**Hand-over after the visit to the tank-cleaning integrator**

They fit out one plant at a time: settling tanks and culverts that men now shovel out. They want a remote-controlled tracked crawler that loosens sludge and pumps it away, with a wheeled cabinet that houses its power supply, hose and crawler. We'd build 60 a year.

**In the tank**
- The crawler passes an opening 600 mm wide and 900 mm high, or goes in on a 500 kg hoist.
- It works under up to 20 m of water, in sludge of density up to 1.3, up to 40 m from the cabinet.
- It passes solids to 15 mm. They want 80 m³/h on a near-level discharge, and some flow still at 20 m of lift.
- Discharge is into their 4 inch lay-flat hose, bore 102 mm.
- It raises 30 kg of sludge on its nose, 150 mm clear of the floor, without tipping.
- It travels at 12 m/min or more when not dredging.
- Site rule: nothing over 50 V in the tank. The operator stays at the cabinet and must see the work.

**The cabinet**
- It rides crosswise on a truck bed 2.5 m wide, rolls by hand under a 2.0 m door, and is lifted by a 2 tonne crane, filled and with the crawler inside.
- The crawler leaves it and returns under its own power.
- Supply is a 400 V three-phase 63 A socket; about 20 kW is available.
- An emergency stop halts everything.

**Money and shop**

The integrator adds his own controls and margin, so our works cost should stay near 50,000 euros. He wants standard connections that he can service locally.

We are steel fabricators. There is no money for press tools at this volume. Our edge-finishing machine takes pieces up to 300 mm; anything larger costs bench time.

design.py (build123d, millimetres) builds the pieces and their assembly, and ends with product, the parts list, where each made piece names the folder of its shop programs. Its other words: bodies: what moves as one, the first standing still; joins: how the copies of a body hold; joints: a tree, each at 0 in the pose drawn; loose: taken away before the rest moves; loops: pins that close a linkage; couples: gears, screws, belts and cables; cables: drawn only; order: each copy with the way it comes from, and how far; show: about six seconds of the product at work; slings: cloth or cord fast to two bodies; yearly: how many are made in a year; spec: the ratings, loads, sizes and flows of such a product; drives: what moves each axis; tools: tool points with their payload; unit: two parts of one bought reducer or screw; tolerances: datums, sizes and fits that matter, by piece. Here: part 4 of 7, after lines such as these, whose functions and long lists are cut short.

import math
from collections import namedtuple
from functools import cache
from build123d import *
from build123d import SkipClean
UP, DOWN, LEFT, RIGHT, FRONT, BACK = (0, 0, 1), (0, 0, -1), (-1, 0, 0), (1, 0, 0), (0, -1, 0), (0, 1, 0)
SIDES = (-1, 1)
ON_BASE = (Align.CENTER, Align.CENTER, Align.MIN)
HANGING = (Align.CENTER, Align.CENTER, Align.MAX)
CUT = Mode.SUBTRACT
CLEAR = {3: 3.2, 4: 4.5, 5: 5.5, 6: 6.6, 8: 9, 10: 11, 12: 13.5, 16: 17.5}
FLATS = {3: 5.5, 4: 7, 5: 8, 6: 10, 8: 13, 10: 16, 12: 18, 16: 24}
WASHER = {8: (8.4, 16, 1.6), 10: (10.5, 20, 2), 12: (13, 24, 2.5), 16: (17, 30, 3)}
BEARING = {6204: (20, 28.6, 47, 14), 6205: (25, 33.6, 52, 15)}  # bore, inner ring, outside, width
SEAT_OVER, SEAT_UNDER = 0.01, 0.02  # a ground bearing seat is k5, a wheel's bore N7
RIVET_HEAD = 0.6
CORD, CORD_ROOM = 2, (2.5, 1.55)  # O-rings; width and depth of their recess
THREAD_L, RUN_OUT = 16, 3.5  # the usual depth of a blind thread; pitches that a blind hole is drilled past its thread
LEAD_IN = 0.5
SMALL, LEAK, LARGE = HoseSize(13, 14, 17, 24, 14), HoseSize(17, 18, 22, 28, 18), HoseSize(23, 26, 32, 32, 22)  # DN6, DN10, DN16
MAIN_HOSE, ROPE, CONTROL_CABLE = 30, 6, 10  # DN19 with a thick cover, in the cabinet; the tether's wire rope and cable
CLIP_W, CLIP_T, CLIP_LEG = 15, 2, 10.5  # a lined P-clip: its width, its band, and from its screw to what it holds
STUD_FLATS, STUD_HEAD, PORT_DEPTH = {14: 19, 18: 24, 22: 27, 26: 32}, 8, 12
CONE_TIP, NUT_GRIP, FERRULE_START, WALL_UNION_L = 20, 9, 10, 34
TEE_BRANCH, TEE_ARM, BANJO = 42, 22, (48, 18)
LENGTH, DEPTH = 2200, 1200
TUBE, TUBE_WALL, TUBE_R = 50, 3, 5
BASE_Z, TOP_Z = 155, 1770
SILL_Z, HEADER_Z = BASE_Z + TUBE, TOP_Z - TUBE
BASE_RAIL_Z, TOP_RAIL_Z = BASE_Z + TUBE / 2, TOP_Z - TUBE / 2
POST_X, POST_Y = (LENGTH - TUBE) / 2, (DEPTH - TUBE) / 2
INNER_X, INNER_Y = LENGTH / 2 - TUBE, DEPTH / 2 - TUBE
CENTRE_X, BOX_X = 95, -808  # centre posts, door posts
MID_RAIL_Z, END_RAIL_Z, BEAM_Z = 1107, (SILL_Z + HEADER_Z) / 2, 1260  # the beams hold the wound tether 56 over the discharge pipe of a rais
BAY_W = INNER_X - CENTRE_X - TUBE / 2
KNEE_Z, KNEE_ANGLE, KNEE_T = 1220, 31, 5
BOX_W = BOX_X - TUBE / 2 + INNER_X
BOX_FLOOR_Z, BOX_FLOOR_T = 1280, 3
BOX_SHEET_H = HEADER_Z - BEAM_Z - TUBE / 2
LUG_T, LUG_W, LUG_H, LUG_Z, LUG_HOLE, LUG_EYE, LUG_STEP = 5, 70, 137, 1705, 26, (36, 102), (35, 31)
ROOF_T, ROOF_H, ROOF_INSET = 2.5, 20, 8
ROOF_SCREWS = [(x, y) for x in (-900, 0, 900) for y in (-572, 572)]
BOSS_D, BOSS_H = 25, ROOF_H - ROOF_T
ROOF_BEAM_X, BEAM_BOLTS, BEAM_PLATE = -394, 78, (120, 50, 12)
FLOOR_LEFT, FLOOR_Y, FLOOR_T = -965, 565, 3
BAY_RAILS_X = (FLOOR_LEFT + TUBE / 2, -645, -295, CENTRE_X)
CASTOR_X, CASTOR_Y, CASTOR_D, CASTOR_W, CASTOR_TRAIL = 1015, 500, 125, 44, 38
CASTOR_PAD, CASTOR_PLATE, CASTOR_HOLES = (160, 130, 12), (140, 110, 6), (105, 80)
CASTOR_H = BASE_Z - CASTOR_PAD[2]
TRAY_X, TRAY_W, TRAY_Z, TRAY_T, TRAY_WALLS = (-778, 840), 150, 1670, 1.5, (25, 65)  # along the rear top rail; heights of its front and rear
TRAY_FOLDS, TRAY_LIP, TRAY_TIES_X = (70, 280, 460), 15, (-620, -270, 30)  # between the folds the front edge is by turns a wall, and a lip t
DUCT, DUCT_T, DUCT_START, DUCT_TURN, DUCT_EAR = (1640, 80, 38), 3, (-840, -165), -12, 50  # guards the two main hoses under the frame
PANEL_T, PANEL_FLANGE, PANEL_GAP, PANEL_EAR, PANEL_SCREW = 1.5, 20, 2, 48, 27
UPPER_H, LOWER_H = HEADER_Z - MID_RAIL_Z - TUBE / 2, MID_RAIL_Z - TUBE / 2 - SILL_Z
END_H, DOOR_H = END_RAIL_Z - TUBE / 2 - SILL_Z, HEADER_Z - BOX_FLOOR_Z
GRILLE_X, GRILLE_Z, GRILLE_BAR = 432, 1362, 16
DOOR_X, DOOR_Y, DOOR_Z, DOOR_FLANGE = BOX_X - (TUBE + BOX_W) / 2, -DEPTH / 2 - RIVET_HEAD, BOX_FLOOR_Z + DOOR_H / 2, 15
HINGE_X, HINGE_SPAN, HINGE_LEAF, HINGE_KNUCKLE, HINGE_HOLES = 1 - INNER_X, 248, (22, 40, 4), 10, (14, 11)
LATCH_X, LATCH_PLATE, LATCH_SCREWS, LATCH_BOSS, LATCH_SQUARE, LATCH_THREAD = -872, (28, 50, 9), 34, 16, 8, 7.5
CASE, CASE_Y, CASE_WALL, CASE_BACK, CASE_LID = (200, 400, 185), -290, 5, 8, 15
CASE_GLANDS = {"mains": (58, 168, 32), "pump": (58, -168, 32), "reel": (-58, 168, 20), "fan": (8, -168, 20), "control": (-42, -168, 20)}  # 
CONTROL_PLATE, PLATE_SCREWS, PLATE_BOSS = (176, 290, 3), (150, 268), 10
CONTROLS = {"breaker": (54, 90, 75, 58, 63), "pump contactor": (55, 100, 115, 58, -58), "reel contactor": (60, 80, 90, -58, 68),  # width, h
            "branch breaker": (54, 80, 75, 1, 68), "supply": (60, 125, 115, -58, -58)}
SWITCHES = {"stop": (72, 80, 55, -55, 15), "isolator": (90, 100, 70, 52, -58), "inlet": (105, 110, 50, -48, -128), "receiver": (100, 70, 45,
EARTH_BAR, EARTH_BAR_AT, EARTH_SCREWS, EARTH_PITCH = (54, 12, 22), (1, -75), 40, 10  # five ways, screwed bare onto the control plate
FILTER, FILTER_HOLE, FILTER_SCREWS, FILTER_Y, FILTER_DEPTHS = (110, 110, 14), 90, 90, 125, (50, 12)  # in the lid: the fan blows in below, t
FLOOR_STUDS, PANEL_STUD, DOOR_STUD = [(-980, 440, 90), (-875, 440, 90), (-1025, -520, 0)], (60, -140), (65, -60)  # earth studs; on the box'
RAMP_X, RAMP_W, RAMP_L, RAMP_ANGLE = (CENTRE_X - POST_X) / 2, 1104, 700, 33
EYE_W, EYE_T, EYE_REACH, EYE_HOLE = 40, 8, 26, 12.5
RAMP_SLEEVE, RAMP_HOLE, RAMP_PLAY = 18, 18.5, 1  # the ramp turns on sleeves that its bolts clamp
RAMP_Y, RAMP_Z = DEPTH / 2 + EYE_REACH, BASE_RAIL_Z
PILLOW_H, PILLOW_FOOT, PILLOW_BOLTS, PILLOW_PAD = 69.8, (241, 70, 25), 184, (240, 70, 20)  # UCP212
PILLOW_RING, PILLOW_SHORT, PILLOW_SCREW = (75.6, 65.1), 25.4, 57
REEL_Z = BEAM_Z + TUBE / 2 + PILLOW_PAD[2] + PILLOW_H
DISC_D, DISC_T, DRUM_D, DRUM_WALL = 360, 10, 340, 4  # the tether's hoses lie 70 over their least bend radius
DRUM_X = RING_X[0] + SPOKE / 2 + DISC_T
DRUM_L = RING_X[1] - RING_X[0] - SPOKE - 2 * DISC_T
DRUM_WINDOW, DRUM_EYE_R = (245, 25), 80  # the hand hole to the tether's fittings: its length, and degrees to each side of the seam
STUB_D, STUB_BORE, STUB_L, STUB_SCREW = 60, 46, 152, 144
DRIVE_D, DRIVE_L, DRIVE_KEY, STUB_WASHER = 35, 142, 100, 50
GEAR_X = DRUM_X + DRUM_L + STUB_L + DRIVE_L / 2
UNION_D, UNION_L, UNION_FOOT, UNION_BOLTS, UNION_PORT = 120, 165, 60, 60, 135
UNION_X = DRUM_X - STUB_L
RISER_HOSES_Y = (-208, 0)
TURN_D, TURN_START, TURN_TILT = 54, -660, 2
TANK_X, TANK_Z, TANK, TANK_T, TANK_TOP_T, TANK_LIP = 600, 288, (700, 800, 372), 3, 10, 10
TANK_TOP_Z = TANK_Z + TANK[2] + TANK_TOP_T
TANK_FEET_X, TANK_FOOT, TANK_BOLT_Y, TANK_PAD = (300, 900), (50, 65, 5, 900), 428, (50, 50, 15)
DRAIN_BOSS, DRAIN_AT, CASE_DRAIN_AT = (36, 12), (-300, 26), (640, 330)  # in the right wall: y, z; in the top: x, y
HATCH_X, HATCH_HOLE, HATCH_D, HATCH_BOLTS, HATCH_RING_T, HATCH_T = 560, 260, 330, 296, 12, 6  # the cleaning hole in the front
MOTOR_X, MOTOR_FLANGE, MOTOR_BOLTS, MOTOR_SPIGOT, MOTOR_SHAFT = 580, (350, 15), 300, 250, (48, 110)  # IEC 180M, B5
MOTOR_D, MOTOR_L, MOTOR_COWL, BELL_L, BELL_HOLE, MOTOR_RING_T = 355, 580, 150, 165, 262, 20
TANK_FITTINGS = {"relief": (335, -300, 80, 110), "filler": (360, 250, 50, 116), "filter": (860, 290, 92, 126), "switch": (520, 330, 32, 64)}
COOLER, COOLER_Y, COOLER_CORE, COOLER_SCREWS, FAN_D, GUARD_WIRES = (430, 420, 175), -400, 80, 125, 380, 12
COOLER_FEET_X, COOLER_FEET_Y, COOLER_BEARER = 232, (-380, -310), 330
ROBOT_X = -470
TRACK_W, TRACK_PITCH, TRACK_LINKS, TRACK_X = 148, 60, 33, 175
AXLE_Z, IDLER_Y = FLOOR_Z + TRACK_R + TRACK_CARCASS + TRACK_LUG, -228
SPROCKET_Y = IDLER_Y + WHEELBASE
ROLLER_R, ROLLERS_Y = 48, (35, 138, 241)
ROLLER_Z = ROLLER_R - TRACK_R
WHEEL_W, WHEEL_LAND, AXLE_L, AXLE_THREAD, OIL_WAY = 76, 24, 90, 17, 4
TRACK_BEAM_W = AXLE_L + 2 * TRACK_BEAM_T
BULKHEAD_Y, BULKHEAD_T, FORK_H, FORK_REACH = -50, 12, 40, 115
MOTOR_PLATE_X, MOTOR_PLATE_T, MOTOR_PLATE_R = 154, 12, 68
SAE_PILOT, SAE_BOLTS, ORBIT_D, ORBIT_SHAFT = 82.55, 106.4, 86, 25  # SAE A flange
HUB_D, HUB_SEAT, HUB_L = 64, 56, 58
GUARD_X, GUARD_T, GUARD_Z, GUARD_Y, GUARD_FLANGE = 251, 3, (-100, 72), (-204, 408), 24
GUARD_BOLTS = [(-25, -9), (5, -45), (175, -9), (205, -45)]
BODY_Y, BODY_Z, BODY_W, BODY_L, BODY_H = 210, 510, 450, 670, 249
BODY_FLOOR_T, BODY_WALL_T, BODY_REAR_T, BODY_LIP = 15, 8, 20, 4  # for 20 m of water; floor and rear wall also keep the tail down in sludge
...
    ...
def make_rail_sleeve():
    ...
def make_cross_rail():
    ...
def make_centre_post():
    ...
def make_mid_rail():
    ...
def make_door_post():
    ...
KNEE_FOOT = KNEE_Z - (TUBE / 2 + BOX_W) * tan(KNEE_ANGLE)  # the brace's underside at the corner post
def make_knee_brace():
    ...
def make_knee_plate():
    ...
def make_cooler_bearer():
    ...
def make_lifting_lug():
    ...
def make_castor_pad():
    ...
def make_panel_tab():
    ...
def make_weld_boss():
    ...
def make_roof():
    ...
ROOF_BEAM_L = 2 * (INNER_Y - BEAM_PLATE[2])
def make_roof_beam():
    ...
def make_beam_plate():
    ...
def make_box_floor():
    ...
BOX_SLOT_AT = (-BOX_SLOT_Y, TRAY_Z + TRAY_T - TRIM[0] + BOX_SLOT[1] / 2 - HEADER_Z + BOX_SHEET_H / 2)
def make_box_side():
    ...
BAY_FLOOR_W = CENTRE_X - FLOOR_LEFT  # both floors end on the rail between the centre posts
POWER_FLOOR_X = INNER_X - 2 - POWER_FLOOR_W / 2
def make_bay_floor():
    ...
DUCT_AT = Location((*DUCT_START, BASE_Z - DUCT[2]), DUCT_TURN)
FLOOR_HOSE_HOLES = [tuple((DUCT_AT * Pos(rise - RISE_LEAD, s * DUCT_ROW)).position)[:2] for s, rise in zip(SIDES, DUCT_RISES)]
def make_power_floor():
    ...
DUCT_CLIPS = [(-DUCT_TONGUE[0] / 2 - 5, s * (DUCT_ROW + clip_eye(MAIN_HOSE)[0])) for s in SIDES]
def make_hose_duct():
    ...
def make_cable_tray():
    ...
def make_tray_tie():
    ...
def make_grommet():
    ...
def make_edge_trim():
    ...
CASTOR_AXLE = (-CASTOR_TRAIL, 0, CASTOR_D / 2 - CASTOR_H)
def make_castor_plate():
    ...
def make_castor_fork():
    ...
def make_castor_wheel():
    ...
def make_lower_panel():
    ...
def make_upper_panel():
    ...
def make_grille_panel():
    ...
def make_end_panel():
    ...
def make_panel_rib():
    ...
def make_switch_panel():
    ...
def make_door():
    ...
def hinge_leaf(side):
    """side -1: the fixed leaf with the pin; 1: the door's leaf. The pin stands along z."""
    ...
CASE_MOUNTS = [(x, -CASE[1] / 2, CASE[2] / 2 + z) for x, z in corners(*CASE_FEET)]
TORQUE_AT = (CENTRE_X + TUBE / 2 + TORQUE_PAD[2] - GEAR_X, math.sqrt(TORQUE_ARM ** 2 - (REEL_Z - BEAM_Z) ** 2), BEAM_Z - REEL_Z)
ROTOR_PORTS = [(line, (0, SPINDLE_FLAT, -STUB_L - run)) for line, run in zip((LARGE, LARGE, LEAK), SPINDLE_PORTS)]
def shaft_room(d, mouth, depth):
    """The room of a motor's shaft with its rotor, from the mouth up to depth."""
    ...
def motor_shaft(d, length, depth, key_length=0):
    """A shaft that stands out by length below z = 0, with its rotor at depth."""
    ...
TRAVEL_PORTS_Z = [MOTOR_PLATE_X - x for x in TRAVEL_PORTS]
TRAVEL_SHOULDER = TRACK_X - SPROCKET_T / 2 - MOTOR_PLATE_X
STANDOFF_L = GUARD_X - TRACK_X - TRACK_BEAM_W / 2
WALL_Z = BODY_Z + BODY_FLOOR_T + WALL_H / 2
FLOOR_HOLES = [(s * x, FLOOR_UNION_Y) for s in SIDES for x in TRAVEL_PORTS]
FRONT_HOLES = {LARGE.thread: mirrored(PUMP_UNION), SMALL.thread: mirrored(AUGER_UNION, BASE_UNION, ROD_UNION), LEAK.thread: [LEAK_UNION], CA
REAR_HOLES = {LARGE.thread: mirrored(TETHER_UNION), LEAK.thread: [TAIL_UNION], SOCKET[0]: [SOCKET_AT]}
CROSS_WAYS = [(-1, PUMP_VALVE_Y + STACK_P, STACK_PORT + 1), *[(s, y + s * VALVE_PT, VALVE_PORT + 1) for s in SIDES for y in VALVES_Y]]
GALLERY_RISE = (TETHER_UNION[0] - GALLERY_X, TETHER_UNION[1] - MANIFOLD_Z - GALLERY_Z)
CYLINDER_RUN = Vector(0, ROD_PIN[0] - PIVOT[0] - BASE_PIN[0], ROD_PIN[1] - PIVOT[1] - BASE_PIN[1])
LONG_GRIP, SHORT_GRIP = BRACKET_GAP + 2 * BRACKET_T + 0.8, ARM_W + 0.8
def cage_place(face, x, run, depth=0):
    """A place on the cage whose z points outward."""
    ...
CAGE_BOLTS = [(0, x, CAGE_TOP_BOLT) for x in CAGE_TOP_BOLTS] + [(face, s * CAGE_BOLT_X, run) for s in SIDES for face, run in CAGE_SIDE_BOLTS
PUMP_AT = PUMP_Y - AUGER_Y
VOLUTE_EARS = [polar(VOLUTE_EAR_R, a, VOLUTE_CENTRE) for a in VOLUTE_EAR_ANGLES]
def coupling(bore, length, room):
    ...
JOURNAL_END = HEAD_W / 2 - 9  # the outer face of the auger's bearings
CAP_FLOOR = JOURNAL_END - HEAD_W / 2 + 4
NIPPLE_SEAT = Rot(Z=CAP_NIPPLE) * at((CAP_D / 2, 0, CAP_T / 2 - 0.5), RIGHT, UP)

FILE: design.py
CAP_WAYS = [(NIPPLE_SEAT, CAP_D / 2 - CAP_WAY_R), (at((*polar(CAP_WAY_R, CAP_NIPPLE), CAP_FLOOR), DOWN), CAP_T / 2 - CAP_FLOOR)]  # mouth and depth


def make_bearing_cap():
    r, (boss, long), seat = CAP_D / 2, CAP_BOSS, BEARING[6205][2] / 2
    with BuildPart() as part:  # z points outward from the side plate
        revolve(section((0, CAP_T), (r - 2, CAP_T), (r, CAP_T - 2), (r, 0), (boss / 2, 0), (boss / 2, 1 - long), (boss / 2 - 1, -long), (seat + LEAD_IN, -long), (seat, LEAD_IN - long),
                        (seat, CAP_FLOOR - 4), (seat - 4, CAP_FLOOR - 4), (seat - 4, CAP_FLOOR), (0, CAP_FLOOR)), Axis.Z)
        with PolarLocations(CAP_BOLTS / 2, 4):
            Cylinder(CAP_HOLE / 2, CAP_T, align=ON_BASE, mode=CUT)
        add(NIPPLE_SEAT * tapped(6, NIPPLE_THREAD), mode=CUT)
        for mouth, depth in CAP_WAYS:
            add(mouth * drilled(CAP_WAY, depth), mode=CUT)
    return part.part


# ======== Camera: it looks along z, from the back of its housing

def make_camera_post():
    with BuildPart() as part:
        Cylinder(CAMERA_POST[0] / 2, CAMERA_POST[1], align=ON_BASE)
        chamfer(part.edges().filter_by(GeomType.CIRCLE), 1)
        add(Pos(Z=CAMERA_POST[1]) * tapped(10, THREAD_L), mode=CUT)
    return part.part


def make_camera_base():
    with BuildPart() as part:
        add(ring(CAMERA_BASE[0], CLEAR[10], CAMERA_BASE[1]))
        with PolarLocations(CAMERA_BASE[0] / 2 - 12, 4, 45):
            Hole(CLEAR[8] / 2)
    return part.part


YOKE_RISE = CAMERA_Z - DECK_Z - CAMERA_POST[1] - CAMERA_BASE[1]


def make_camera_yoke():
    (wide, t), w = YOKE, (CAMERA_D + YOKE[1]) / 2
    with BuildPart() as part:
        extrude(Plane.XZ * strip([(-w, YOKE_RISE), (-w, t / 2), (w, t / 2), (w, YOKE_RISE)], t, t), wide / 2, both=True)
        with Locations(*[at((s * w, 0, YOKE_RISE), RIGHT) for s in SIDES]):
            Cylinder(wide / 2, t)
            Cylinder(CLEAR[6] / 2, t, mode=CUT)
        Cylinder(CLEAR[10] / 2, t, align=ON_BASE, mode=CUT)
    return part.part


WINDOW_Z = CAMERA_L - WINDOW[1]
LEDGE_Z, GROOVE_Z = WINDOW_Z - WINDOW_PLAY, WINDOW_Z - CORD_ROOM[1]  # the glass floats on its O-ring
GROOVE_R, GROOVE_W = (CAMERA_RING + CORD) / 2, CORD_ROOM[0] + 0.2


def camera_shell():
    r, (rim, t), bore, seat = CAMERA_D / 2, CAMERA_FLANGE, CAMERA_BORE / 2, WINDOW[0] / 2 + 0.5
    with BuildPart() as part:
        revolve(section((CABLE_GLAND / 2, 0), (r - 3, 0), (r, 3), (r, CAMERA_L - t), (rim / 2, CAMERA_L - t), (rim / 2, CAMERA_L), (seat, CAMERA_L), (seat, LEDGE_Z),
                        (bore, LEDGE_Z), (bore, CAMERA_BACK), (CABLE_GLAND / 2, CAMERA_BACK)), Axis.Z)
    return part.part

def make_camera_housing():
    with BuildPart() as part:
        add(camera_shell())
        add(Pos(Z=GROOVE_Z) * ring(2 * GROOVE_R + GROOVE_W, 2 * GROOVE_R - GROOVE_W, CORD), mode=CUT)
        with Locations((0, 0, CAMERA_L)):
            with PolarLocations(CAMERA_BOLTS / 2, 6, 30):
                Cylinder(5 / 2, CAMERA_FLANGE[1], align=HANGING, mode=CUT)
        with Locations(*[at((s * CAMERA_D / 2, 0, CAMERA_PIVOT), (s, 0, 0)) for s in SIDES]):
            add(tapped(6, TILT_THREAD), mode=CUT)
        with Locations(*[(0, s * MODULE_SCREWS / 2, CAMERA_BACK) for s in SIDES]):
            add(tapped(4, 8), mode=CUT)
    return part.part


def make_camera_bezel():
    rim, t = CAMERA_FLANGE
    with BuildPart() as part:
        revolve(section((WINDOW_OPENING / 2, 0), (rim / 2, 0), (rim / 2, t - 1.5), (rim / 2 - 1.5, t), (WINDOW_OPENING / 2 + 2, t), (WINDOW_OPENING / 2, t - 2)), Axis.Z)
        with PolarLocations(CAMERA_BOLTS / 2, 6, 30):
            Hole(CLEAR[5] / 2)
    return part.part


def make_camera_window():
    with BuildPart() as part:
        Cylinder(WINDOW[0] / 2, WINDOW[1], align=ON_BASE)
    return part.part


def make_camera_module():
    with BuildPart() as part:
        add(plate((38, MODULE_SCREWS + 10, 3), [(0, s * MODULE_SCREWS / 2) for s in SIDES], CLEAR[4], 12))
        Box(38, 34, 34, align=ON_BASE)
        revolve(section((0, 34), (16, 34), (16, 54), (11, 54), (0, 52)), Axis.Z)
        add(Pos(Z=50) * ring(WINDOW_OPENING, 30, 2))
        with Locations((0, 0, 52)):
            with PolarLocations(21, 6):
                Cone(2.5, 4, 4, align=ON_BASE)  # the LEDs round the lens
        with Locations(*[(0, s * MODULE_SCREWS / 2, 50) for s in SIDES]):
            Cylinder(5.5, 2, align=ON_BASE, mode=CUT)
    return part.part


# ======== Slurry pump

def volute_plan(inside, z):
    """The casing's outline at height z, inside or outside, with its draft."""
    k, draft = 0 if inside else 1, z * tan(DRAFT)
    return Pos(Z=z) * belt([(*VOLUTE_CENTRE, VOLUTE_R[k] - draft), (*OUTLET, OUTLET_R[k] - draft)])


def volute_ear(angle, z):
    r = VOLUTE_EAR[0] / 2 - z * tan(DRAFT)
    return Pos(Z=z) * belt([(*polar(VOLUTE_EAR_R, angle, VOLUTE_CENTRE), r), (*polar(VOLUTE_R[0] - 10, angle, VOLUTE_CENTRE), r + 6)])


def make_wear_plate():
    with BuildPart() as part:
        with BuildSketch():
            add([volute_plan(False, 0), *[volute_ear(angle, 0) for angle in VOLUTE_EAR_ANGLES]])
            with Locations(*VOLUTE_EARS):
                Circle(CLEAR[10] / 2, mode=CUT)
            Circle(INLET_D / 2, mode=CUT)
        extrude(amount=WEAR_T)
    return part.part


def drafted(r, low, high, angle=DRAFT):
    with BuildPart() as part:
        with Locations((0, 0, low)):
            Cone(r - low * tan(angle), r - high * tan(angle), high - low, align=ON_BASE)
    return part.part


def volute_outside(low=0, top=VOLUTE_BOSS[1]):
    with BuildPart() as part:
        loft([volute_plan(False, low), volute_plan(False, VOLUTE_H)], ruled=True)
        fillet(part.edges().group_by(Axis.Z)[-1], 3)
        add(drafted(VOLUTE_BOSS[0] / 2 + 3, VOLUTE_H - 1, top))
        add(Pos(*OUTLET) * drafted(PIPE_D / 2 + 4, VOLUTE_H - 1, VOLUTE_SPIGOT + top - VOLUTE_BOSS[1], 1))
        with BuildSketch(Plane((0, 0, VOLUTE_H - 1), (*OUTLET, 0), UP)):
            Rectangle(math.hypot(*OUTLET), VOLUTE_WEB[0], align=(Align.MIN, Align.CENTER))
        extrude(amount=VOLUTE_WEB[1] - VOLUTE_H + 1, taper=DRAFT)
        for angle in VOLUTE_EAR_ANGLES:
            loft([volute_ear(angle, z) for z in (low, VOLUTE_EAR[1])], ruled=True)
    return part.part


def volute_room(low=0, top=VOLUTE_SPIGOT):
    root, tip, r = TONGUE
    with BuildPart() as part:
        loft([volute_plan(True, low), volute_plan(True, VOLUTE_H - VOLUTE_ROOF)], ruled=True)
        fillet(part.edges().group_by(Axis.Z)[-1], 4)
        loft([Pos(Z=z) * belt([(*root, r + z * tan(DRAFT)), (*tip, r + 4 + z * tan(DRAFT))]) for z in (low, VOLUTE_H)], ruled=True, mode=CUT)
        add(Pos(*OUTLET) * drafted(OUTLET_R[0] - 3, VOLUTE_H - 2 * VOLUTE_ROOF, top, 1))
    return part.part


def make_volute():
    with BuildPart() as part:
        add(volute_outside())
        add(volute_room(), mode=CUT)
        add(Pos(*OUTLET, VOLUTE_SPIGOT - SPIGOT_LAND) * ring(PIPE_D + 10, PIPE_D, SPIGOT_LAND), mode=CUT)
        with Locations((0, 0, VOLUTE_BOSS[1])):
            Cylinder(HOUSING_PILOT[0] / 2, 30, align=HANGING, mode=CUT)
            Cylinder(HOUSING_PILOT[0] / 2 + CORD_ROOM[0], CORD_ROOM[1], align=HANGING, mode=CUT)  # for the O-ring
            with PolarLocations(HOUSING_BOLTS / 2, 4):
                add(tapped(8, VOLUTE_THREAD), mode=CUT)
        with Locations(*[(x, y, VOLUTE_SEAT) for x, y in VOLUTE_EARS]):
            Cylinder(CLEAR[10] / 2, 2 * VOLUTE_SEAT, mode=CUT)
            Cylinder(20 / 2, VOLUTE_EAR[1], align=ON_BASE, mode=CUT)  # spot face
    return part.part


HOUSING_CONE = [(65, HOUSING_FLANGE_T), (62, HOUSING_FLANGE_T + 4), (60, 45), (55, 68), (52, HOUSING_L)]


def grease_room(r):
    """The cored room between the bearings, from the top down, as far in as the radius r."""
    out, low, high = GREASE_ROOM
    return [(r, high + (out - r) / 4), (out, high), (out, low), (r, low - (out - r) / 4)]


def housing_mouth(bore):
    """The recess for the O-ring under the motor, and the lead-in of the bore."""
    wide, deep = CORD_ROOM
    return [(bore + wide, HOUSING_L), (bore + wide, HOUSING_L - deep), (bore + 0.3, HOUSING_L - deep), (bore, HOUSING_L - deep - 0.3)]


def ring_seat():
    """Where the lifting ring is screwed into the housing's cone."""
    (turn, z), ((a, low), (b, high)) = PUMP_RING_AT, HOUSING_CONE[-2:]
    return Rot(Z=turn) * at((a + (b - a) * (z - low) / (high - low), 0, z), (high - low, 0, a - b))


PLUG_SEATS = [Rot(Z=turn) * at((HOUSING_CONE[1][0], 0, OIL_PLUG_Z), RIGHT) for turn in OIL_PLUGS_AT]
OIL_HOLES = [hole for turn, seat in zip(OIL_PLUGS_AT, PLUG_SEATS) for hole in ((seat, HOUSING_CONE[1][0] - OIL_HOLE_R), (at((*polar(OIL_HOLE_R, turn), OIL_ROOM[1]), DOWN), OIL_PLUG_Z - OIL_ROOM[1]))]  # mouth and depth
PLUG_THREAD = OIL_PLUG[2] + 3
SEAL_TOP = SEAL_HEAD[1] - HOUSING_PILOT[1]  # the upper faces; the lower ones lie level with the housing's end


def oil_room():
    """From the housing's end upward: the recess for the O-ring, the room, and the pocket of the upper seat."""
    (wide, deep), (d, roof), end, seat = CORD_ROOM, OIL_ROOM, -HOUSING_PILOT[1], SEAL_TOP + SEAL_SEAT[1]
    return [(d / 2 + wide, end), (d / 2 + wide, end + deep), (d / 2 + 0.3, end + deep), (d / 2, end + deep + 0.3), (d / 2, roof), (SEAL_SEAT[0] / 2, roof), (SEAL_SEAT[0] / 2, seat), (SEAL_BORE / 2, seat)]


def make_pump_ring():
    wide, high, wire = PUMP_RING
    with BuildPart() as part:  # it hangs from its swivel, toward -y
        Cylinder(8 / 2, 10, align=HANGING)
        add(hexagon(FLATS[8], 14))
        with BuildSketch(Plane.XY.offset(7)):
            for r, mode in ((1.5 * wire, Mode.ADD), (0.5 * wire, CUT)):
                add(belt([(0, -wire, r), *[(s * (wide / 2 - wire), wire - high, r) for s in SIDES]]), mode=mode)
        extrude(amount=wire)
    return part.part


def make_bearing_housing():
    r, (pilot, deep), (plug, pitch, _), bore = VOLUTE_BOSS[0] / 2, HOUSING_PILOT, OIL_PLUG, BEARING[6205][2] / 2
    with BuildPart() as part:
        revolve(section((pilot / 2 - 1, -deep), (pilot / 2 - 0.03, 1 - deep), (pilot / 2 - 0.03, 0), (r, 0), (r, HOUSING_FLANGE_T), *HOUSING_CONE, *housing_mouth(bore),
                        *grease_room(bore), (bore, HOUSING_SEAT), (bore - 4, HOUSING_SEAT), (bore - 4, HOUSING_SEAT - 4), (SEAL_BORE / 2, HOUSING_SEAT - 4), *oil_room()[::-1]), Axis.Z)
        with Locations(*[at((*polar(SEAL_SCREWS / 2, turn), -deep), DOWN) for turn in range(0, 360, 90)]):
            add(tapped(5, SEAL_THREAD), mode=CUT)
        with Locations(*PLUG_SEATS):
            Cylinder(plug / 2, PLUG_THREAD, align=HANGING, mode=CUT)
            add(drilled(plug - pitch, PLUG_THREAD + RUN_OUT * pitch), mode=CUT)
        for mouth, depth in OIL_HOLES:
            add(mouth * drilled(OIL_HOLE, depth), mode=CUT)
        with PolarLocations(HOUSING_BOLTS / 2, 4):
            Cylinder(CLEAR[8] / 2, HOUSING_FLANGE_T, align=ON_BASE, mode=CUT)
        with Locations(*[(x, y, HOUSING_L) for x, y in corners(PISTON_MOTOR_BOLTS, PISTON_MOTOR_BOLTS)]):
            add(tapped(8, THREAD_L), mode=CUT)
        add(ring_seat() * tapped(8, VOLUTE_THREAD), mode=CUT)
    return part.part


SPACER_Z = HOUSING_SEAT + 2 * BEARING[6205][3] + BEARING_SPAN
SPACER_L = HOUSING_L - HOUSING_PILOT[1] - SPACER_Z - 0.3


def make_bearing_spacer():
    return ring(BEARING[6205][2] - 0.2, 45, SPACER_L, LEAD_IN)


PUMP_SEAT = BEARING[6205][0] + SEAT_OVER


def make_pump_shaft():
    end, seat, (a, b, c, d, e) = PUMP_SHAFT_END / 2, PUMP_SEAT / 2, PUMP_SHAFT
    with BuildPart() as part:
        revolve(section((0, 0), (end - 1, 0), (end, 1), (end, a), (seat - 0.5, a), (seat, a + 1.5), (seat, b), (seat + 3, b), (seat + 3, c), (seat, c), (seat, d - 0.5), (seat - 0.5, d), (end, d), (end, e - 1), (end - 1, e), (0, e)), Axis.Z)
        for z in PUMP_KEYS:
            add(key(PUMP_SHAFT_END, PUMP_KEY, z), mode=CUT)
        add(at((0, 0, 0), DOWN) * tapped(8, THREAD_L), mode=CUT)
    return part.part


def make_pump_coupling():
    return coupling(PUMP_SHAFT_END, PUMP_COUPLING_L, keyed_bore(PUMP_SHAFT_END, PUMP_COUPLING_L))


def impeller_blank():
    r, (t, high), (hub, low, top), (wide, crest) = IMPELLER_D / 2, VANE, IMPELLER_HUB, BACK_VANE
    rim, root, camber = high + SHROUD_T, high + SHROUD_ROOT, Edge.make_three_point_arc(polar(36, 0), polar(62, -52), polar(r - t / 2 - 1, -95))
    with BuildPart() as part:  # z = 0 at the vanes' free edges; it turns anticlockwise, seen from above
        with BuildSketch():
            with PolarLocations(0, IMPELLER_VANES):
                SlotArc(camber, t)
        extrude(amount=high)
        revolve(section((0, low), (hub / 2, low), (hub / 2 + 2, high - 5), (hub / 2 + 7, high), (r, high), (r, rim), (hub / 2 + 4, root), (hub / 2, root + 4), (hub / 2, top), (0, top)), Axis.Z)
        fillet([edge for edge in part.edges().filter_by_position(Axis.Z, high - 0.01, high + 0.01) if edge.radius < r - 1 and edge.arc_center.X ** 2 + edge.arc_center.Y ** 2 > 1], 0.8)
        with BuildSketch(Plane.XY.offset(crest)):
            with PolarLocations(0, BACK_VANES, 180 / BACK_VANES):
                SlotArc(camber, wide)
        extrude(amount=rim - crest)
        back = part.faces().filter_by(GeomType.CONE).sort_by(SortBy.AREA)[-1]
        fillet(back.edges().filter_by(GeomType.BSPLINE), 0.8)
    return part.part


def make_impeller():
    with BuildPart() as part:
        add(impeller_blank())
        add(Pos(Z=IMPELLER_HUB[1]) * keyed_bore(PUMP_SHAFT_END, IMPELLER_HUB[2] - IMPELLER_HUB[1]), mode=CUT)
    return part.part


HOUSING_Z = WEAR_T + VOLUTE_BOSS[1]
HUB_TOP = WEAR_T + NOSE_GAP + IMPELLER_HUB[2]


def make_seal_head():
    return ring(SEAL_HEAD[0], BEARING[6205][0], SEAL_HEAD[1], 1)  # one spring between two faces


def make_seal_seat():
    return ring(SEAL_SEAT[0], BEARING[6205][0] + 1.5, SEAL_SEAT[1], LEAD_IN)


def make_seal_plate():
    (d, t), (relief, high), spigot, (seat, deep) = SEAL_PLATE, SEAL_SPIGOT, OIL_ROOM[0] / 2 - 0.03, SEAL_SEAT
    with BuildPart() as part:  # z = 0 on the housing's end
        revolve(section((SEAL_BORE / 2, -t), (d / 2 - LEAD_IN, -t), (d / 2, LEAD_IN - t), (d / 2, 0), (spigot, 0), (spigot, high - LEAD_IN), (spigot - LEAD_IN, high), (relief / 2, high), (relief / 2, 0),
                        (seat / 2, 0), (seat / 2, -deep), (SEAL_BORE / 2, -deep)), Axis.Z)
        with Locations(*[at((*polar(SEAL_SCREWS / 2, turn), -t), DOWN) for turn in range(0, 360, 90)]):
            Cylinder(CLEAR[5] / 2, t, align=HANGING, mode=CUT)
            add(countersink(5), mode=CUT)
    return part.part


def make_piston_motor():
    r, top = PISTON_HEAD / 2, PISTON_MOTOR_L
    with BuildPart() as part:
        add(plate((80, 80, 12), corners(PISTON_MOTOR_BOLTS, PISTON_MOTOR_BOLTS), CLEAR[8], 9))
        revolve(section((0, -HOUSING_PILOT[1]), (25.97, -HOUSING_PILOT[1]), (25.97, 0), (33, 0), (33, 26), (36, 32), (36, top - 62), (r, top - 59), (r, top - 18), (r - 16, top - 3), (14, top), (0, top)), Axis.Z)
        for turn in range(0, 360, 30):  # ribs on its head
            extrude(Rot(Z=turn) * section((16, top - 24), (r + 2, top - 24), (r + 2, top - 14), (r - 12, top - 1), (16, top - 1)), 1.5, both=True)
        with Locations((0, 0, PISTON_PORT_Z)):
            Box(PISTON_HEAD + 2, 34, 34)
        with Locations(at((0, -r - 20, PISTON_PORT_Z - 4), RIGHT)):
            Torus(20, 6)  # lifting eye
        with Locations(*[at((s * (r + 1), 0, PISTON_PORT_Z), (s, 0, 0)) for s in SIDES]):
            Cylinder(LARGE.port / 2, PORT_DEPTH, align=HANGING, mode=CUT)
        with Locations((0, 0, top)):
            Cylinder(LEAK.port / 2, PORT_DEPTH, align=HANGING, mode=CUT)
        add(shaft_room(PUMP_SHAFT_END, -HOUSING_PILOT[1], 60), mode=CUT)
    return part.part


def make_piston_shaft():
    with BuildPart() as part:
        add(motor_shaft(PUMP_SHAFT_END, 35, 60, PUMP_KEY))
        with Locations((0, 0, -9.5)):
            Cylinder(13, 1.3, align=ON_BASE)
    return part.part


def make_pipe_clamp():
    d, length = PIPE_CLAMP
    with BuildPart() as part:  # stainless band on a rubber sleeve, with toothed rings that bite both pipes; its lock lies toward +x
        add(ring(d - 6, PIPE_D - 0.08, length))
        for z in (0, length / 2 - 5, length - 10):
            add(Pos(Z=z) * ring(d, d - 8, 10))
        with Locations(*[(d / 2 + 3, s * 16, length / 2) for s in SIDES]):
            Cylinder(7, length - 8)
        with Locations(*[at((d / 2 + 5, 0, length / 2 + s * 18), BACK) for s in SIDES]):
            Cylinder(4, 62)
    return part.part


def make_riser_foot():
    return tube(RISER_FOOT, PIPE_D, PIPE_WALL, None, (0, -RISER_LEAN / 2))


def make_riser():
    return tube(RISER_L, PIPE_D, PIPE_WALL, None, (RISER_LEAN / 2, 0))


def make_pipe_bend():
    with BuildPart() as part:  # it turns toward +x; a weld bead stands at each end
        with BuildSketch():
            Circle(PIPE_D / 2)
            Circle(PIPE_D / 2 - PIPE_WALL, mode=CUT)
        revolve(axis=Axis((BEND_R, 0, 0), BACK), revolution_arc=BEND_ANGLE)
        bead = ring(PIPE_D + 4, PIPE_D - 4, 5, 1.5)
        add([bead, BEND_END * Pos(Z=-5) * bead])
    return part.part


BEND_END = Pos(X=BEND_R) * Rot(Y=BEND_ANGLE) * Pos(X=-BEND_R)


def make_hose_tail():
    r, bead, bore, (start, end) = TAIL_D / 2, TAIL_BEAD / 2, TAIL_D / 2 - PIPE_WALL, TAIL_NECK
    with BuildPart() as part:  # a collar that is welded to the bend, a land for the hose's clamp, and a bead
        revolve(section((bore, 4), (PIPE_D / 2 - PIPE_WALL, 0), (PIPE_D / 2, 0), (PIPE_D / 2, TAIL_COLLAR), (r, start), (r, end), (bead, end + 4), (bead, TAIL_L - 8), (r - 1, TAIL_L), (bore + 1, TAIL_L), (bore, TAIL_L - 1)), Axis.Z)
    return part.part


# ======== Places

def placed(piece, places):
    return [place * piece for place in places]


def pattern(places, points, z=0, way=UP):
    """A place at each point (x, y), at the height z, on each of the places."""
    return [place * at((x, y, z), way) for place in (places if isinstance(places, list) else [places]) for x, y in points]


def on(places, z=0, way=UP):
    return pattern(places, [(0, 0)], z, way)


def both(place, x, y=0, z=0, outward=1):
    """Left and right, with z pointing outward (1) or inward (-1)."""
    return [place * at((s * x, y, z), (s * outward, 0, 0)) for s in SIDES]


def upright(place, xs, y=0, z=0):
    """For side plates, which are drawn in (y, z)."""
    return [place * at((x, y, z), RIGHT) for x in xs]


def pair(size, middle=0):
    return [middle + s * size for s in SIDES]


def circle(d, count, start=0):
    return [polar(d / 2, start + 360 * k / count) for k in range(count)]


WORLD = Pos()
POSTS = pattern(WORLD, corners(2 * POST_X, 2 * POST_Y), BASE_Z)
CROSS_RAILS = [*[(x, z) for x in pair(POST_X) for z in (BASE_RAIL_Z, END_RAIL_Z, TOP_RAIL_Z)], *[(x, BASE_RAIL_Z) for x in BAY_RAILS_X + TANK_FEET_X], (BOX_X, BEAM_Z), (CENTRE_X, BEAM_Z)]
BAY_X = INNER_X - BAY_W / 2
OPENINGS = [  # each: the place of its panel, its width and height
    *[(at((BAY_X, s * DEPTH / 2, HEADER_Z - UPPER_H / 2), (0, -s, 0)), BAY_W, UPPER_H) for s in SIDES],
    *[(at((BAY_X, s * DEPTH / 2, SILL_Z + LOWER_H / 2), (0, -s, 0)), BAY_W, LOWER_H) for s in SIDES],
    *[(at((s * LENGTH / 2, 0, z), (-s, 0, 0)), 2 * INNER_Y, END_H) for s in SIDES for z in (SILL_Z + END_H / 2, HEADER_Z - END_H / 2)],
    (at((DOOR_X, DEPTH / 2, DOOR_Z), FRONT), BOX_W, DOOR_H), (at((BOX_X + TUBE / 2, 0, HEADER_Z - BOX_SHEET_H / 2), LEFT), 2 * INNER_Y, BOX_SHEET_H)]
PANELS = [place for place, _, _ in OPENINGS]
TABS = [place * Location((x, y, PANEL_T), turn) for place, w, h in OPENINGS for (x, y), turn in zip(corners(w, h), (0, 270, 90, 180))]
DOOR = at((DOOR_X, DOOR_Y, DOOR_Z), BACK)
DOOR_STOP = DOOR * Pos(-BOX_W / 2, -DOOR_H / 2, DOOR_FLANGE)
HINGES = [Pos(HINGE_X, DOOR_Y - HINGE_KNUCKLE / 2, z) for z in HINGES_Z]
POST_HOLES, DOOR_HOLES = [[at((x, DOOR_Y, z), FRONT) for middle in HINGES_Z for z in pair(HINGE_HOLES[1], middle)] for x in pair(HINGE_HOLES[0], HINGE_X)]
LATCH = at((LATCH_X, DOOR_Y, DOOR_Z), BACK)
CASTOR_SPOTS = corners(2 * CASTOR_X, 2 * CASTOR_Y)
CASTORS = [Location((x, y, CASTOR_H), 180 * (x < 0)) for x, y in CASTOR_SPOTS]
SWITCH_CASE = at((DOOR_X, CASE_Y, BOX_FLOOR_Z + CASE[1] / 2), FRONT)
CONTROL, CASE_ENTRIES = SWITCH_CASE * Pos(Z=CASE_BACK + PLATE_BOSS), {name: SWITCH_CASE * at((x, y, 0), DOWN) for name, (x, y, _) in CASE_GLANDS.items()}
DEVICES = {**{name: CONTROL * Pos(*device[3:], CONTROL_PLATE[2]) for name, device in CONTROLS.items()}, **{name: PANELS[8] * at((*device[3:], 0), DOWN) for name, device in SWITCHES.items()}}
EARTH_RAIL, FILTERS = CONTROL * Pos(*EARTH_BAR_AT, CONTROL_PLATE[2]), pattern(SWITCH_CASE, [(0, y) for y in pair(FILTER_Y)], CASE[2] + CASE_LID)
GROMMETS = pattern(WORLD, [(UNION_X - UNION_PORT, y) for y in RISER_HOSES_Y], BOX_FLOOR_Z - BOX_FLOOR_T) + pattern(WORLD, FLOOR_HOSE_HOLES, SILL_Z)
HOSE_CLIPS = [DUCT_AT * Location((*spot, DUCT_T), turn) for spot, turn in zip(DUCT_CLIPS, (0, 180))]
EARTHS = [Location((x, y, BOX_FLOOR_Z), turn) for x, y, turn in FLOOR_STUDS] + [place * Location((*spot, PANEL_T), -90) for place, spot in ((PANELS[8], PANEL_STUD), (DOOR, DOOR_STUD))]
EYES_X, CHAINS_X = pair((RAMP_W + EYE_T) / 2 + RAMP_PLAY, RAMP_X), pair((RAMP_W + EYE_T) / 2, RAMP_X)
RAMP_BOLTS = [at((x + s * EYE_T / 2, RAMP_Y, RAMP_Z), (s, 0, 0)) for s, x in zip(SIDES, EYES_X)]

REEL = Pos(Z=REEL_Z)
STUBS = [REEL * at((DRUM_X, 0, 0), LEFT), REEL * at((DRUM_X + DRUM_L, 0, 0), RIGHT)]
WINDING = REEL * at((TURN_START, 0, 0), RIGHT)
PILLOWS = [at((x, 0, REEL_Z - PILLOW_H), UP, BACK) for x in (BOX_X, CENTRE_X)]
PILLOW_RINGS = [REEL * at((x - s * PILLOW_SHORT, 0, 0), (s, 0, 0)) for s, x in zip(SIDES, (BOX_X, CENTRE_X))]
PILLOW_HOLES = [(x, 0) for x in pair(PILLOW_BOLTS / 2)]
GEAR, UNION = REEL * Pos(X=GEAR_X), REEL * Pos(X=UNION_X)
TORQUE_SEAT = GEAR * at(TORQUE_AT, RIGHT)
BUFFERS = [Pos(UNION_X - UNION_FOOT, y, BOX_FLOOR_Z) for y in pair(UNION_BOLTS / 2)]
UNDER_BOX = on(BUFFERS, -BOX_FLOOR_T, DOWN) + on([SWITCH_CASE * at(mount, FRONT) for mount in CASE_MOUNTS], BOX_FLOOR_T)
ROTOR = STUBS[0] * Pos(Z=STUB_L)
DRUM_PORTS = [ROTOR * at(port, BACK, RIGHT) for _, port in ROTOR_PORTS]
DRUM_EYE = REEL * Rot(X=DRUM_WINDOW[1] - math.degrees(math.acos(2 * DRUM_EYE_R / DRUM_D))) * Pos(DRUM_X + EYE_REACH, 0, DRUM_EYE_R)  # the rope runs straight to the hand hole's edge
REEL_END = STUBS[1] * Pos(Z=STUB_L + DRIVE_L + 1)
TANK_BOLTS = [(x, y) for x in TANK_FEET_X for y in pair(TANK_BOLT_Y)]
TANK_FOOT_Z = TANK_Z - TANK_FOOT[1]
FITTINGS = {name: Pos(x, y, TANK_TOP_Z) for name, (x, y, _, _) in TANK_FITTINGS.items()}
DRAIN, CASE_DRAIN = at((TANK_X + TANK[0] / 2, DRAIN_AT[0], TANK_Z + DRAIN_AT[1]), RIGHT), Pos(*CASE_DRAIN_AT, TANK_TOP_Z)
MOTOR = Pos(MOTOR_X, 0, TANK_TOP_Z + MOTOR_RING_T + MOTOR_FLANGE[1])
PUMP_FLANGE = MOTOR * at((0, 0, -BELL_L), DOWN)
TANK_ENDS = [at((TANK_X, s * (TANK[1] / 2 - TANK_T), TANK_Z + TANK[2] / 2), (0, s, 0)) for s in SIDES]
HATCH = TANK_ENDS[0] * Pos(HATCH_X - TANK_X, 0, TANK_T)
FAN = at((GRILLE_X, COOLER_Y, GRILLE_Z), FRONT)
COOLER_FEET = [Pos(x, y, MID_RAIL_Z + TUBE / 2) for x in pair(COOLER_FEET_X, GRILLE_X) for y in COOLER_FEET_Y]

ROBOT = Pos(X=ROBOT_X)
CHASSIS, BODY, PIVOT_AT, HEAD = ROBOT * Pos(Z=AXLE_Z), ROBOT * Pos(0, BODY_Y, BODY_Z), ROBOT * Pos(0, PIVOT_Y, PIVOT_Z), ROBOT * Pos(0, AUGER_Y, AUGER_Z)
BEAMS = [CHASSIS * Pos(X=x) for x in pair(TRACK_X)]
IDLERS = [beam * at((0, IDLER_Y, 0), RIGHT) for beam in BEAMS]
WHEELS = IDLERS + [beam * at((0, y, ROLLER_Z), RIGHT) for beam in BEAMS for y in ROLLERS_Y]
WHEEL_SIDES = [wheel * at((0, 0, 0), way) for wheel in WHEELS for way in (DOWN, UP)]
IDLER_SEATS, ROLLER_SEATS = [on(sides, TRACK_BEAM_W / 2) for sides in (WHEEL_SIDES[:4], WHEEL_SIDES[4:])]
BULKHEADS = [beam * at((0, BULKHEAD_Y, 0), BACK) for beam in BEAMS]
BRIDGES = [beam * at((0, IDLER_Y + FORK_REACH, 0), FRONT) for beam in BEAMS]
TRAVEL_MOTORS = [CHASSIS * at((s * MOTOR_PLATE_X, SPROCKET_Y, 0), (-s, 0, 0), BACK) for s in SIDES]
SPROCKETS = on(TRAVEL_MOTORS, -TRAVEL_SHOULDER, DOWN)
STANDOFFS = [CHASSIS * at((s * (GUARD_X - STANDOFF_L), y, z), (s, 0, 0)) for s in SIDES for y, z in GUARD_BOLTS]
GUARDS = both(CHASSIS, GUARD_X + GUARD_T, outward=-1)
LID = BODY * Pos(Z=BODY_H + LID_RIM_T)
MOTOR_PORTS = [motor * at((ORBIT_D / 2 + 1, 0, z), RIGHT, (0, -s, 0)) for s, motor in zip(SIDES, TRAVEL_MOTORS) for z in TRAVEL_PORTS_Z]
BLOCK = ROBOT * Pos(0, MANIFOLD_Y, MANIFOLD_Z)
STATIONS = pattern(BLOCK, [(0, y) for y in VALVES_Y], MANIFOLD[2])
MOTOR_STATIONS, VALVE_SEATS = STATIONS[:LIFT_STATION] + STATIONS[LIFT_STATION + 1:], on(STATIONS, SANDWICH[2])
REGULATOR = BLOCK * Pos(0, PUMP_VALVE_Y, MANIFOLD[2])
PUMP_VALVE = REGULATOR * Pos(Z=REGULATOR_H)
SIDE_PORTS = [BLOCK * at((s * MANIFOLD[0] / 2, y, SIDE_PORT_Z), (s, 0, 0), (0, *polar(1, turn))) for y, turn in zip(VALVES_Y, PORT_TURNS) for s in SIDES]

PUMP_PORTS = [BLOCK * at((s * MANIFOLD[0] / 2, PUMP_PORT_Y, SIDE_PORT_Z), (s, 0, 0), FRONT) for s in SIDES]  # the x of these and of GALLERY_ENDS is the way that their tubes bend
CROSS_PORTS = [BLOCK * at((s * MANIFOLD[0] / 2, y, GALLERY_Z), (s, 0, 0)) for s, y, _ in CROSS_WAYS]
GALLERY_ENDS = [[BLOCK * at((s * GALLERY_X, end * MANIFOLD[1] / 2, GALLERY_Z), (0, end, 0), (s * GALLERY_RISE[0], 0, GALLERY_RISE[1])) for s in SIDES] for end in SIDES]
BOARD_X = BODY_W / 2 - BODY_WALL_T - BOARD_BOSS[1]
CARD = ROBOT * at((BOARD_X, BOARD_Y, BOARD_Z), LEFT)
LAMPS = [ROBOT * at((x, LAMP_Y, LAMP_Z), FRONT) for x in pair(LIFT_X)]
LAMP_FEET = [PIVOT_AT * at((x, LAMP_Y - PIVOT_Y, BRACKET_TOP), DOWN) for x in pair(LIFT_X)]
IN_FRONT, IN_REAR = [{thread: [ROBOT * at((x, y, z), way) for x, z in spots] for thread, spots in holes.items()} for holes, y, way in ((FRONT_HOLES, BODY_FRONT, FRONT), (REAR_HOLES, BODY_REAR, BACK))]
WALL_UNIONS = {SMALL: IN_FRONT[SMALL.thread] + pattern(ROBOT, FLOOR_HOLES, BODY_Z, DOWN), **{line: IN_FRONT[line.thread] + IN_REAR[line.thread] for line in (LEAK, LARGE)}}
OUTER_ENDS, INNER_ENDS = [{line: on(unions, z, way) for line, unions in WALL_UNIONS.items()} for z, way in ((CONE_TIP, UP), (-WALL_UNION_L, DOWN))]
TOW_EYE = ROBOT * at((0, BODY_REAR + EYE_REACH, TOW_Z), RIGHT)
CABLE_CLIP = ROBOT * at((TAIL_X + TAIL_T / 2, BODY_REAR + TAIL_CLIP[0], WALL_Z + TAIL_CLIP[1]), RIGHT, DOWN)
ROPE_FORKS = [DRUM_EYE * Rot(Z=-90), TOW_EYE]

BRACKET_PINS = [*both(PIVOT_AT, LIFT_X + BRACKET_GAP / 2 + BRACKET_T), *both(PIVOT_AT, LIFT_X + BRACKET_GAP / 2 + BRACKET_T, *BASE_PIN)]
ROD_PINS = both(HEAD, LIFT_X + ARM_W / 2, *ROD_PIN)
PIN_ENDS = on(BRACKET_PINS, -LONG_GRIP, DOWN) + on(ROD_PINS, -SHORT_GRIP, DOWN)
BARRELS = [PIVOT_AT * at((x, *BASE_PIN), CYLINDER_RUN, RIGHT) for x in pair(LIFT_X)]
RODS = on(BARRELS, CYLINDER_RUN.length)
BANJOS = [barrel * at((0, CYLINDER_PORT_Z, z), BACK, (-s * cos(turn), 0, -sin(turn))) for s, barrel in zip(SIDES, BARRELS) for z, turn in zip(CYLINDER_PORTS, BANJO_TURNS)]
NOSE_MIDDLE = [sum(ends) / 2 for ends in zip(*ARM_NOSE)]
HUBS = both(HEAD, AUGER_START)
FLIGHTS = [hub * Location((0, 0, FLIGHT_START), 90 * s) for s, hub in zip(SIDES, HUBS)]
SPOKES_AT = [place * Rot(Z=s * a) * at((AUGER_HUB[0] / 2, 0, FLIGHT_PITCH * a / 360), RIGHT) for s, place in zip(SIDES, FLIGHTS) for a in FLIGHT_SPOKES]
CAPS = [place * Rot(Z=45 + s * (45 + CAP_TURN)) for s, place in zip(SIDES, both(HEAD, HEAD_W / 2))]
AUGER_BEARINGS = both(HEAD, JOURNAL_END - BEARING[6205][3])
AUGER_SEALS, WHEEL_SEALS = on(CAPS, -CAP_BOSS[1]), on(WHEEL_SIDES, WHEEL_W / 2, DOWN)
AUGER_MOTOR = HEAD * Pos(Z=DECK_Z + MOUNT[1])
AUGER_PORTS = [AUGER_MOTOR * at((ORBIT_D / 2 + 1, y, AUGER_PORT[1]), RIGHT) for y in pair(AUGER_PORT[0])]
CAGE_SEATS = [HEAD * cage_place(*bolt) for bolt in CAGE_BOLTS]
POST = HEAD * Pos(*CAMERA_AT, DECK_Z)
YOKE_AT = POST * Pos(Z=CAMERA_POST[1] + CAMERA_BASE[1])
CAMERA = YOKE_AT * at((0, CAMERA_PIVOT, YOKE_RISE), FRONT)
PUMP = HEAD * Pos(0, PUMP_AT, DECK_Z)
HOUSING, IMPELLER = PUMP * Pos(Z=HOUSING_Z), PUMP * Pos(Z=WEAR_T + NOSE_GAP)
HOUSING_END = HOUSING * Pos(Z=-HOUSING_PILOT[1])
SPINDLE = PUMP * Pos(Z=HUB_TOP - PUMP_SHAFT[0])
PUMP_BEARINGS = [HOUSING * Pos(Z=z) for z in (HOUSING_SEAT, SPACER_Z - BEARING[6205][3])]
HUB_ENDS, IMPELLER_END = on(SPROCKETS, HUB_L), on(IMPELLER, IMPELLER_HUB[1], DOWN)
PISTON_MOTOR = HOUSING * Pos(Z=HOUSING_L)
PISTON_PORTS = [PISTON_MOTOR * at((s * (PISTON_HEAD / 2 + 1), 0, PISTON_PORT_Z), (s, 0, 0), (0, -sin(PISTON_TURN), -cos(PISTON_TURN))) for s in SIDES]
DRAIN_PORT = PISTON_MOTOR * Location((0, 0, PISTON_MOTOR_L), LEAK_TURNS[1])
PORTS = {SMALL: SIDE_PORTS + AUGER_PORTS, LEAK: [DRAIN_PORT, CASE_DRAIN, DRUM_PORTS[2]], LARGE: PUMP_PORTS + GALLERY_ENDS[1] + PISTON_PORTS + DRUM_PORTS[:2]}
CONES = {line: on(ports, CONE_TIP) for line, ports in PORTS.items()}
TUBE_STARTS = [cone * at((0, 0, 0), BACK, UP) for cone in CONES[LARGE][:4]]
DRAIN_ELBOWS = [CONES[LEAK][0], OUTER_ENDS[LEAK][0] * Rot(Z=90 + LEAK_TURNS[0])]
TEES = CONES[SMALL][2:4]
TEE_RUNS, TEE_BRANCHES = [tee * Location((0, 0, TEE_BRANCH + TEE_ARM), 90 * s) for s, tee in zip(SIDES, TEES)], [tee * at((TEE_ARM, 0, TEE_BRANCH), RIGHT) for tee in TEES]
SPOUT = PUMP * at((*OUTLET, WEAR_T + VOLUTE_SPIGOT), UP, FRONT)
RISER = SPOUT * Pos(Z=1 + RISER_FOOT) * Rot(Y=RISER_LEAN)
BEND = RISER * Location((0, 0, RISER_L), 180 - BEND_SWING)


if __name__ == "__main__":
    assembly = Compound(children=[
        POSTS[0] * make_hinge_post(),  # Hinge post-1
        *placed(make_corner_post(), POSTS[1:]),  # Corner post
        *placed(make_base_rail(), [at((-INNER_X, y, BASE_RAIL_Z), RIGHT) for y in pair(POST_Y)]),  # Base rail
        *placed(make_top_rail(), [at((-INNER_X, y, TOP_RAIL_Z), RIGHT) for y in pair(POST_Y)]),  # Top rail
        *placed(make_cross_rail(), [at((x, -INNER_Y, z), BACK) for x, z in CROSS_RAILS]),  # Cross rail
        *placed(make_centre_post(), [Pos(CENTRE_X, y, SILL_Z) for y in pair(POST_Y)]),  # Centre post
        *placed(make_mid_rail(), [at((INNER_X - BAY_W, y, MID_RAIL_Z), RIGHT) for y in pair(POST_Y)]),  # Mid rail
        *placed(make_door_post(), [Pos(BOX_X, y, KNEE_Z) for y in pair(POST_Y)]),  # Door post
        *placed(make_knee_brace(), [Pos(-INNER_X, y, KNEE_FOOT + TUBE / 2 / cos(KNEE_ANGLE)) * Rot(Y=90 - KNEE_ANGLE) * Rot(Z=180) for y in pair(POST_Y)]),  # Knee brace
        *placed(make_knee_plate(), [at((-INNER_X, y + KNEE_T / 2, BOX_FLOOR_Z - BOX_FLOOR_T), FRONT) for y in pair(DEPTH / 2 - 1 - KNEE_T / 2)]),  # Knee plate
        *placed(make_cooler_bearer(), [at((x, -INNER_Y, MID_RAIL_Z), BACK) for x in pair(COOLER_FEET_X, GRILLE_X)]),  # Cooler bearer
        *placed(make_lifting_lug(), [Location((x, y, LUG_Z), turn) for (x, y), turn in zip(corners(LENGTH, DEPTH), (0, 270, 90, 180))]),  # Lifting lug
        *placed(make_castor_pad(), CASTORS),  # Castor pad
        *placed(make_panel_tab(), TABS + [DOOR_STOP]),  # Panel tab
        *placed(make_weld_boss(), pattern(WORLD, ROOF_SCREWS, TOP_Z) + pattern(BLOCK, corners(*MANIFOLD_BOLTS), -BOSS_H)),  # Weld boss
        at((DOOR_X, 0, BOX_FLOOR_Z), DOWN) * make_box_floor(),  # Box floor-1
        Pos(FLOOR_LEFT + BAY_FLOOR_W / 2, 0, SILL_Z) * make_bay_floor(),  # Bay floor-1
        Pos(POWER_FLOOR_X, 0, SILL_Z) * make_power_floor(),  # Power floor-1
        Pos(Z=TRAY_Z) * make_cable_tray(),  # Cable tray-1
        *placed(make_tray_tie(), [Pos(x, 0, TRAY_Z) for x in TRAY_TIES_X]),  # Tray tie
        DUCT_AT * make_hose_duct(),  # Hose duct-1
        *placed(make_clip(MAIN_HOSE), HOSE_CLIPS),  # Hose clip
        *placed(screw("ISO4017", 6, 16), on(HOSE_CLIPS, CLIP_T)),  # Clip bolt
        *placed(nut(6, True), on(HOSE_CLIPS, -DUCT_T, DOWN)),  # Clip nut
        *placed(make_grommet(), GROMMETS),  # Grommet
        at((ROOF_BEAM_X, -ROOF_BEAM_L / 2, TOP_RAIL_Z), BACK) * make_roof_beam(),  # Roof beam-1
        *placed(make_rail_sleeve(), [at((x, s * INNER_Y, TOP_RAIL_Z), (0, s, 0)) for s in SIDES for x in pair(BEAM_BOLTS / 2, ROOF_BEAM_X)]),  # Rail sleeve
        *placed(make_beam_plate(), [at((ROOF_BEAM_X, s * ROOF_BEAM_L / 2, TOP_RAIL_Z), (0, s, 0)) for s in SIDES]),  # Beam plate
        *placed(washer(10), [at((x, s * DEPTH / 2, TOP_RAIL_Z), (0, s, 0)) for s in SIDES for x in pair(BEAM_BOLTS / 2, ROOF_BEAM_X)]),  # Beam washer
        *placed(screw("ISO4017", 10, 65), [at((x, s * (DEPTH / 2 + WASHER[10][2]), TOP_RAIL_Z), (0, s, 0)) for s in SIDES for x in pair(BEAM_BOLTS / 2, ROOF_BEAM_X)]),  # Beam bolt
        at((0, 0, TOP_Z + ROOF_H), DOWN) * make_roof(),  # Roof-1
        *placed(screw("ISO7380", 8, 12), pattern(WORLD, ROOF_SCREWS, TOP_Z + ROOF_H)),  # Roof screw

        *placed(make_castor_plate(), CASTORS),  # Castor plate
        *placed(make_castor_fork(), CASTORS),  # Castor fork
        *placed(make_castor_wheel(), [castor * at(CASTOR_AXLE, BACK) for castor in CASTORS]),  # Castor wheel
        *placed(screw("ISO4017", 10, 16), pattern(CASTORS, corners(*CASTOR_HOLES), -CASTOR_PLATE[2], DOWN)),  # Castor bolt

        PANELS[0] * make_grille_panel(),  # Grille panel-1
        PANELS[1] * make_upper_panel(),  # Upper panel-1
        *placed(make_lower_panel(), PANELS[2:4]),  # Lower panel
        *placed(make_end_panel(), PANELS[4:8]),  # End panel
        *placed(make_panel_rib(), on(PANELS[4:8], PANEL_T)),  # Panel rib
        PANELS[8] * make_switch_panel(),  # Switch panel-1
        PANELS[9] * make_box_side(),  # Box side-1
        PANELS[9] * Pos(*BOX_SLOT_AT) * make_edge_trim(),  # Edge trim-1
        *placed(screw("ISO7380", 8, 10), pattern(TABS, [(PANEL_SCREW, PANEL_SCREW)], -PANEL_T, DOWN)),  # Panel screw
        DOOR * make_door(),  # Door-1
        *placed(hinge_leaf(-1), HINGES),  # Post leaf
        *placed(hinge_leaf(1), HINGES),  # Door leaf
        *placed(rivet_nut(5), on(POST_HOLES, -RIVET_HEAD)),  # Post rivet nut
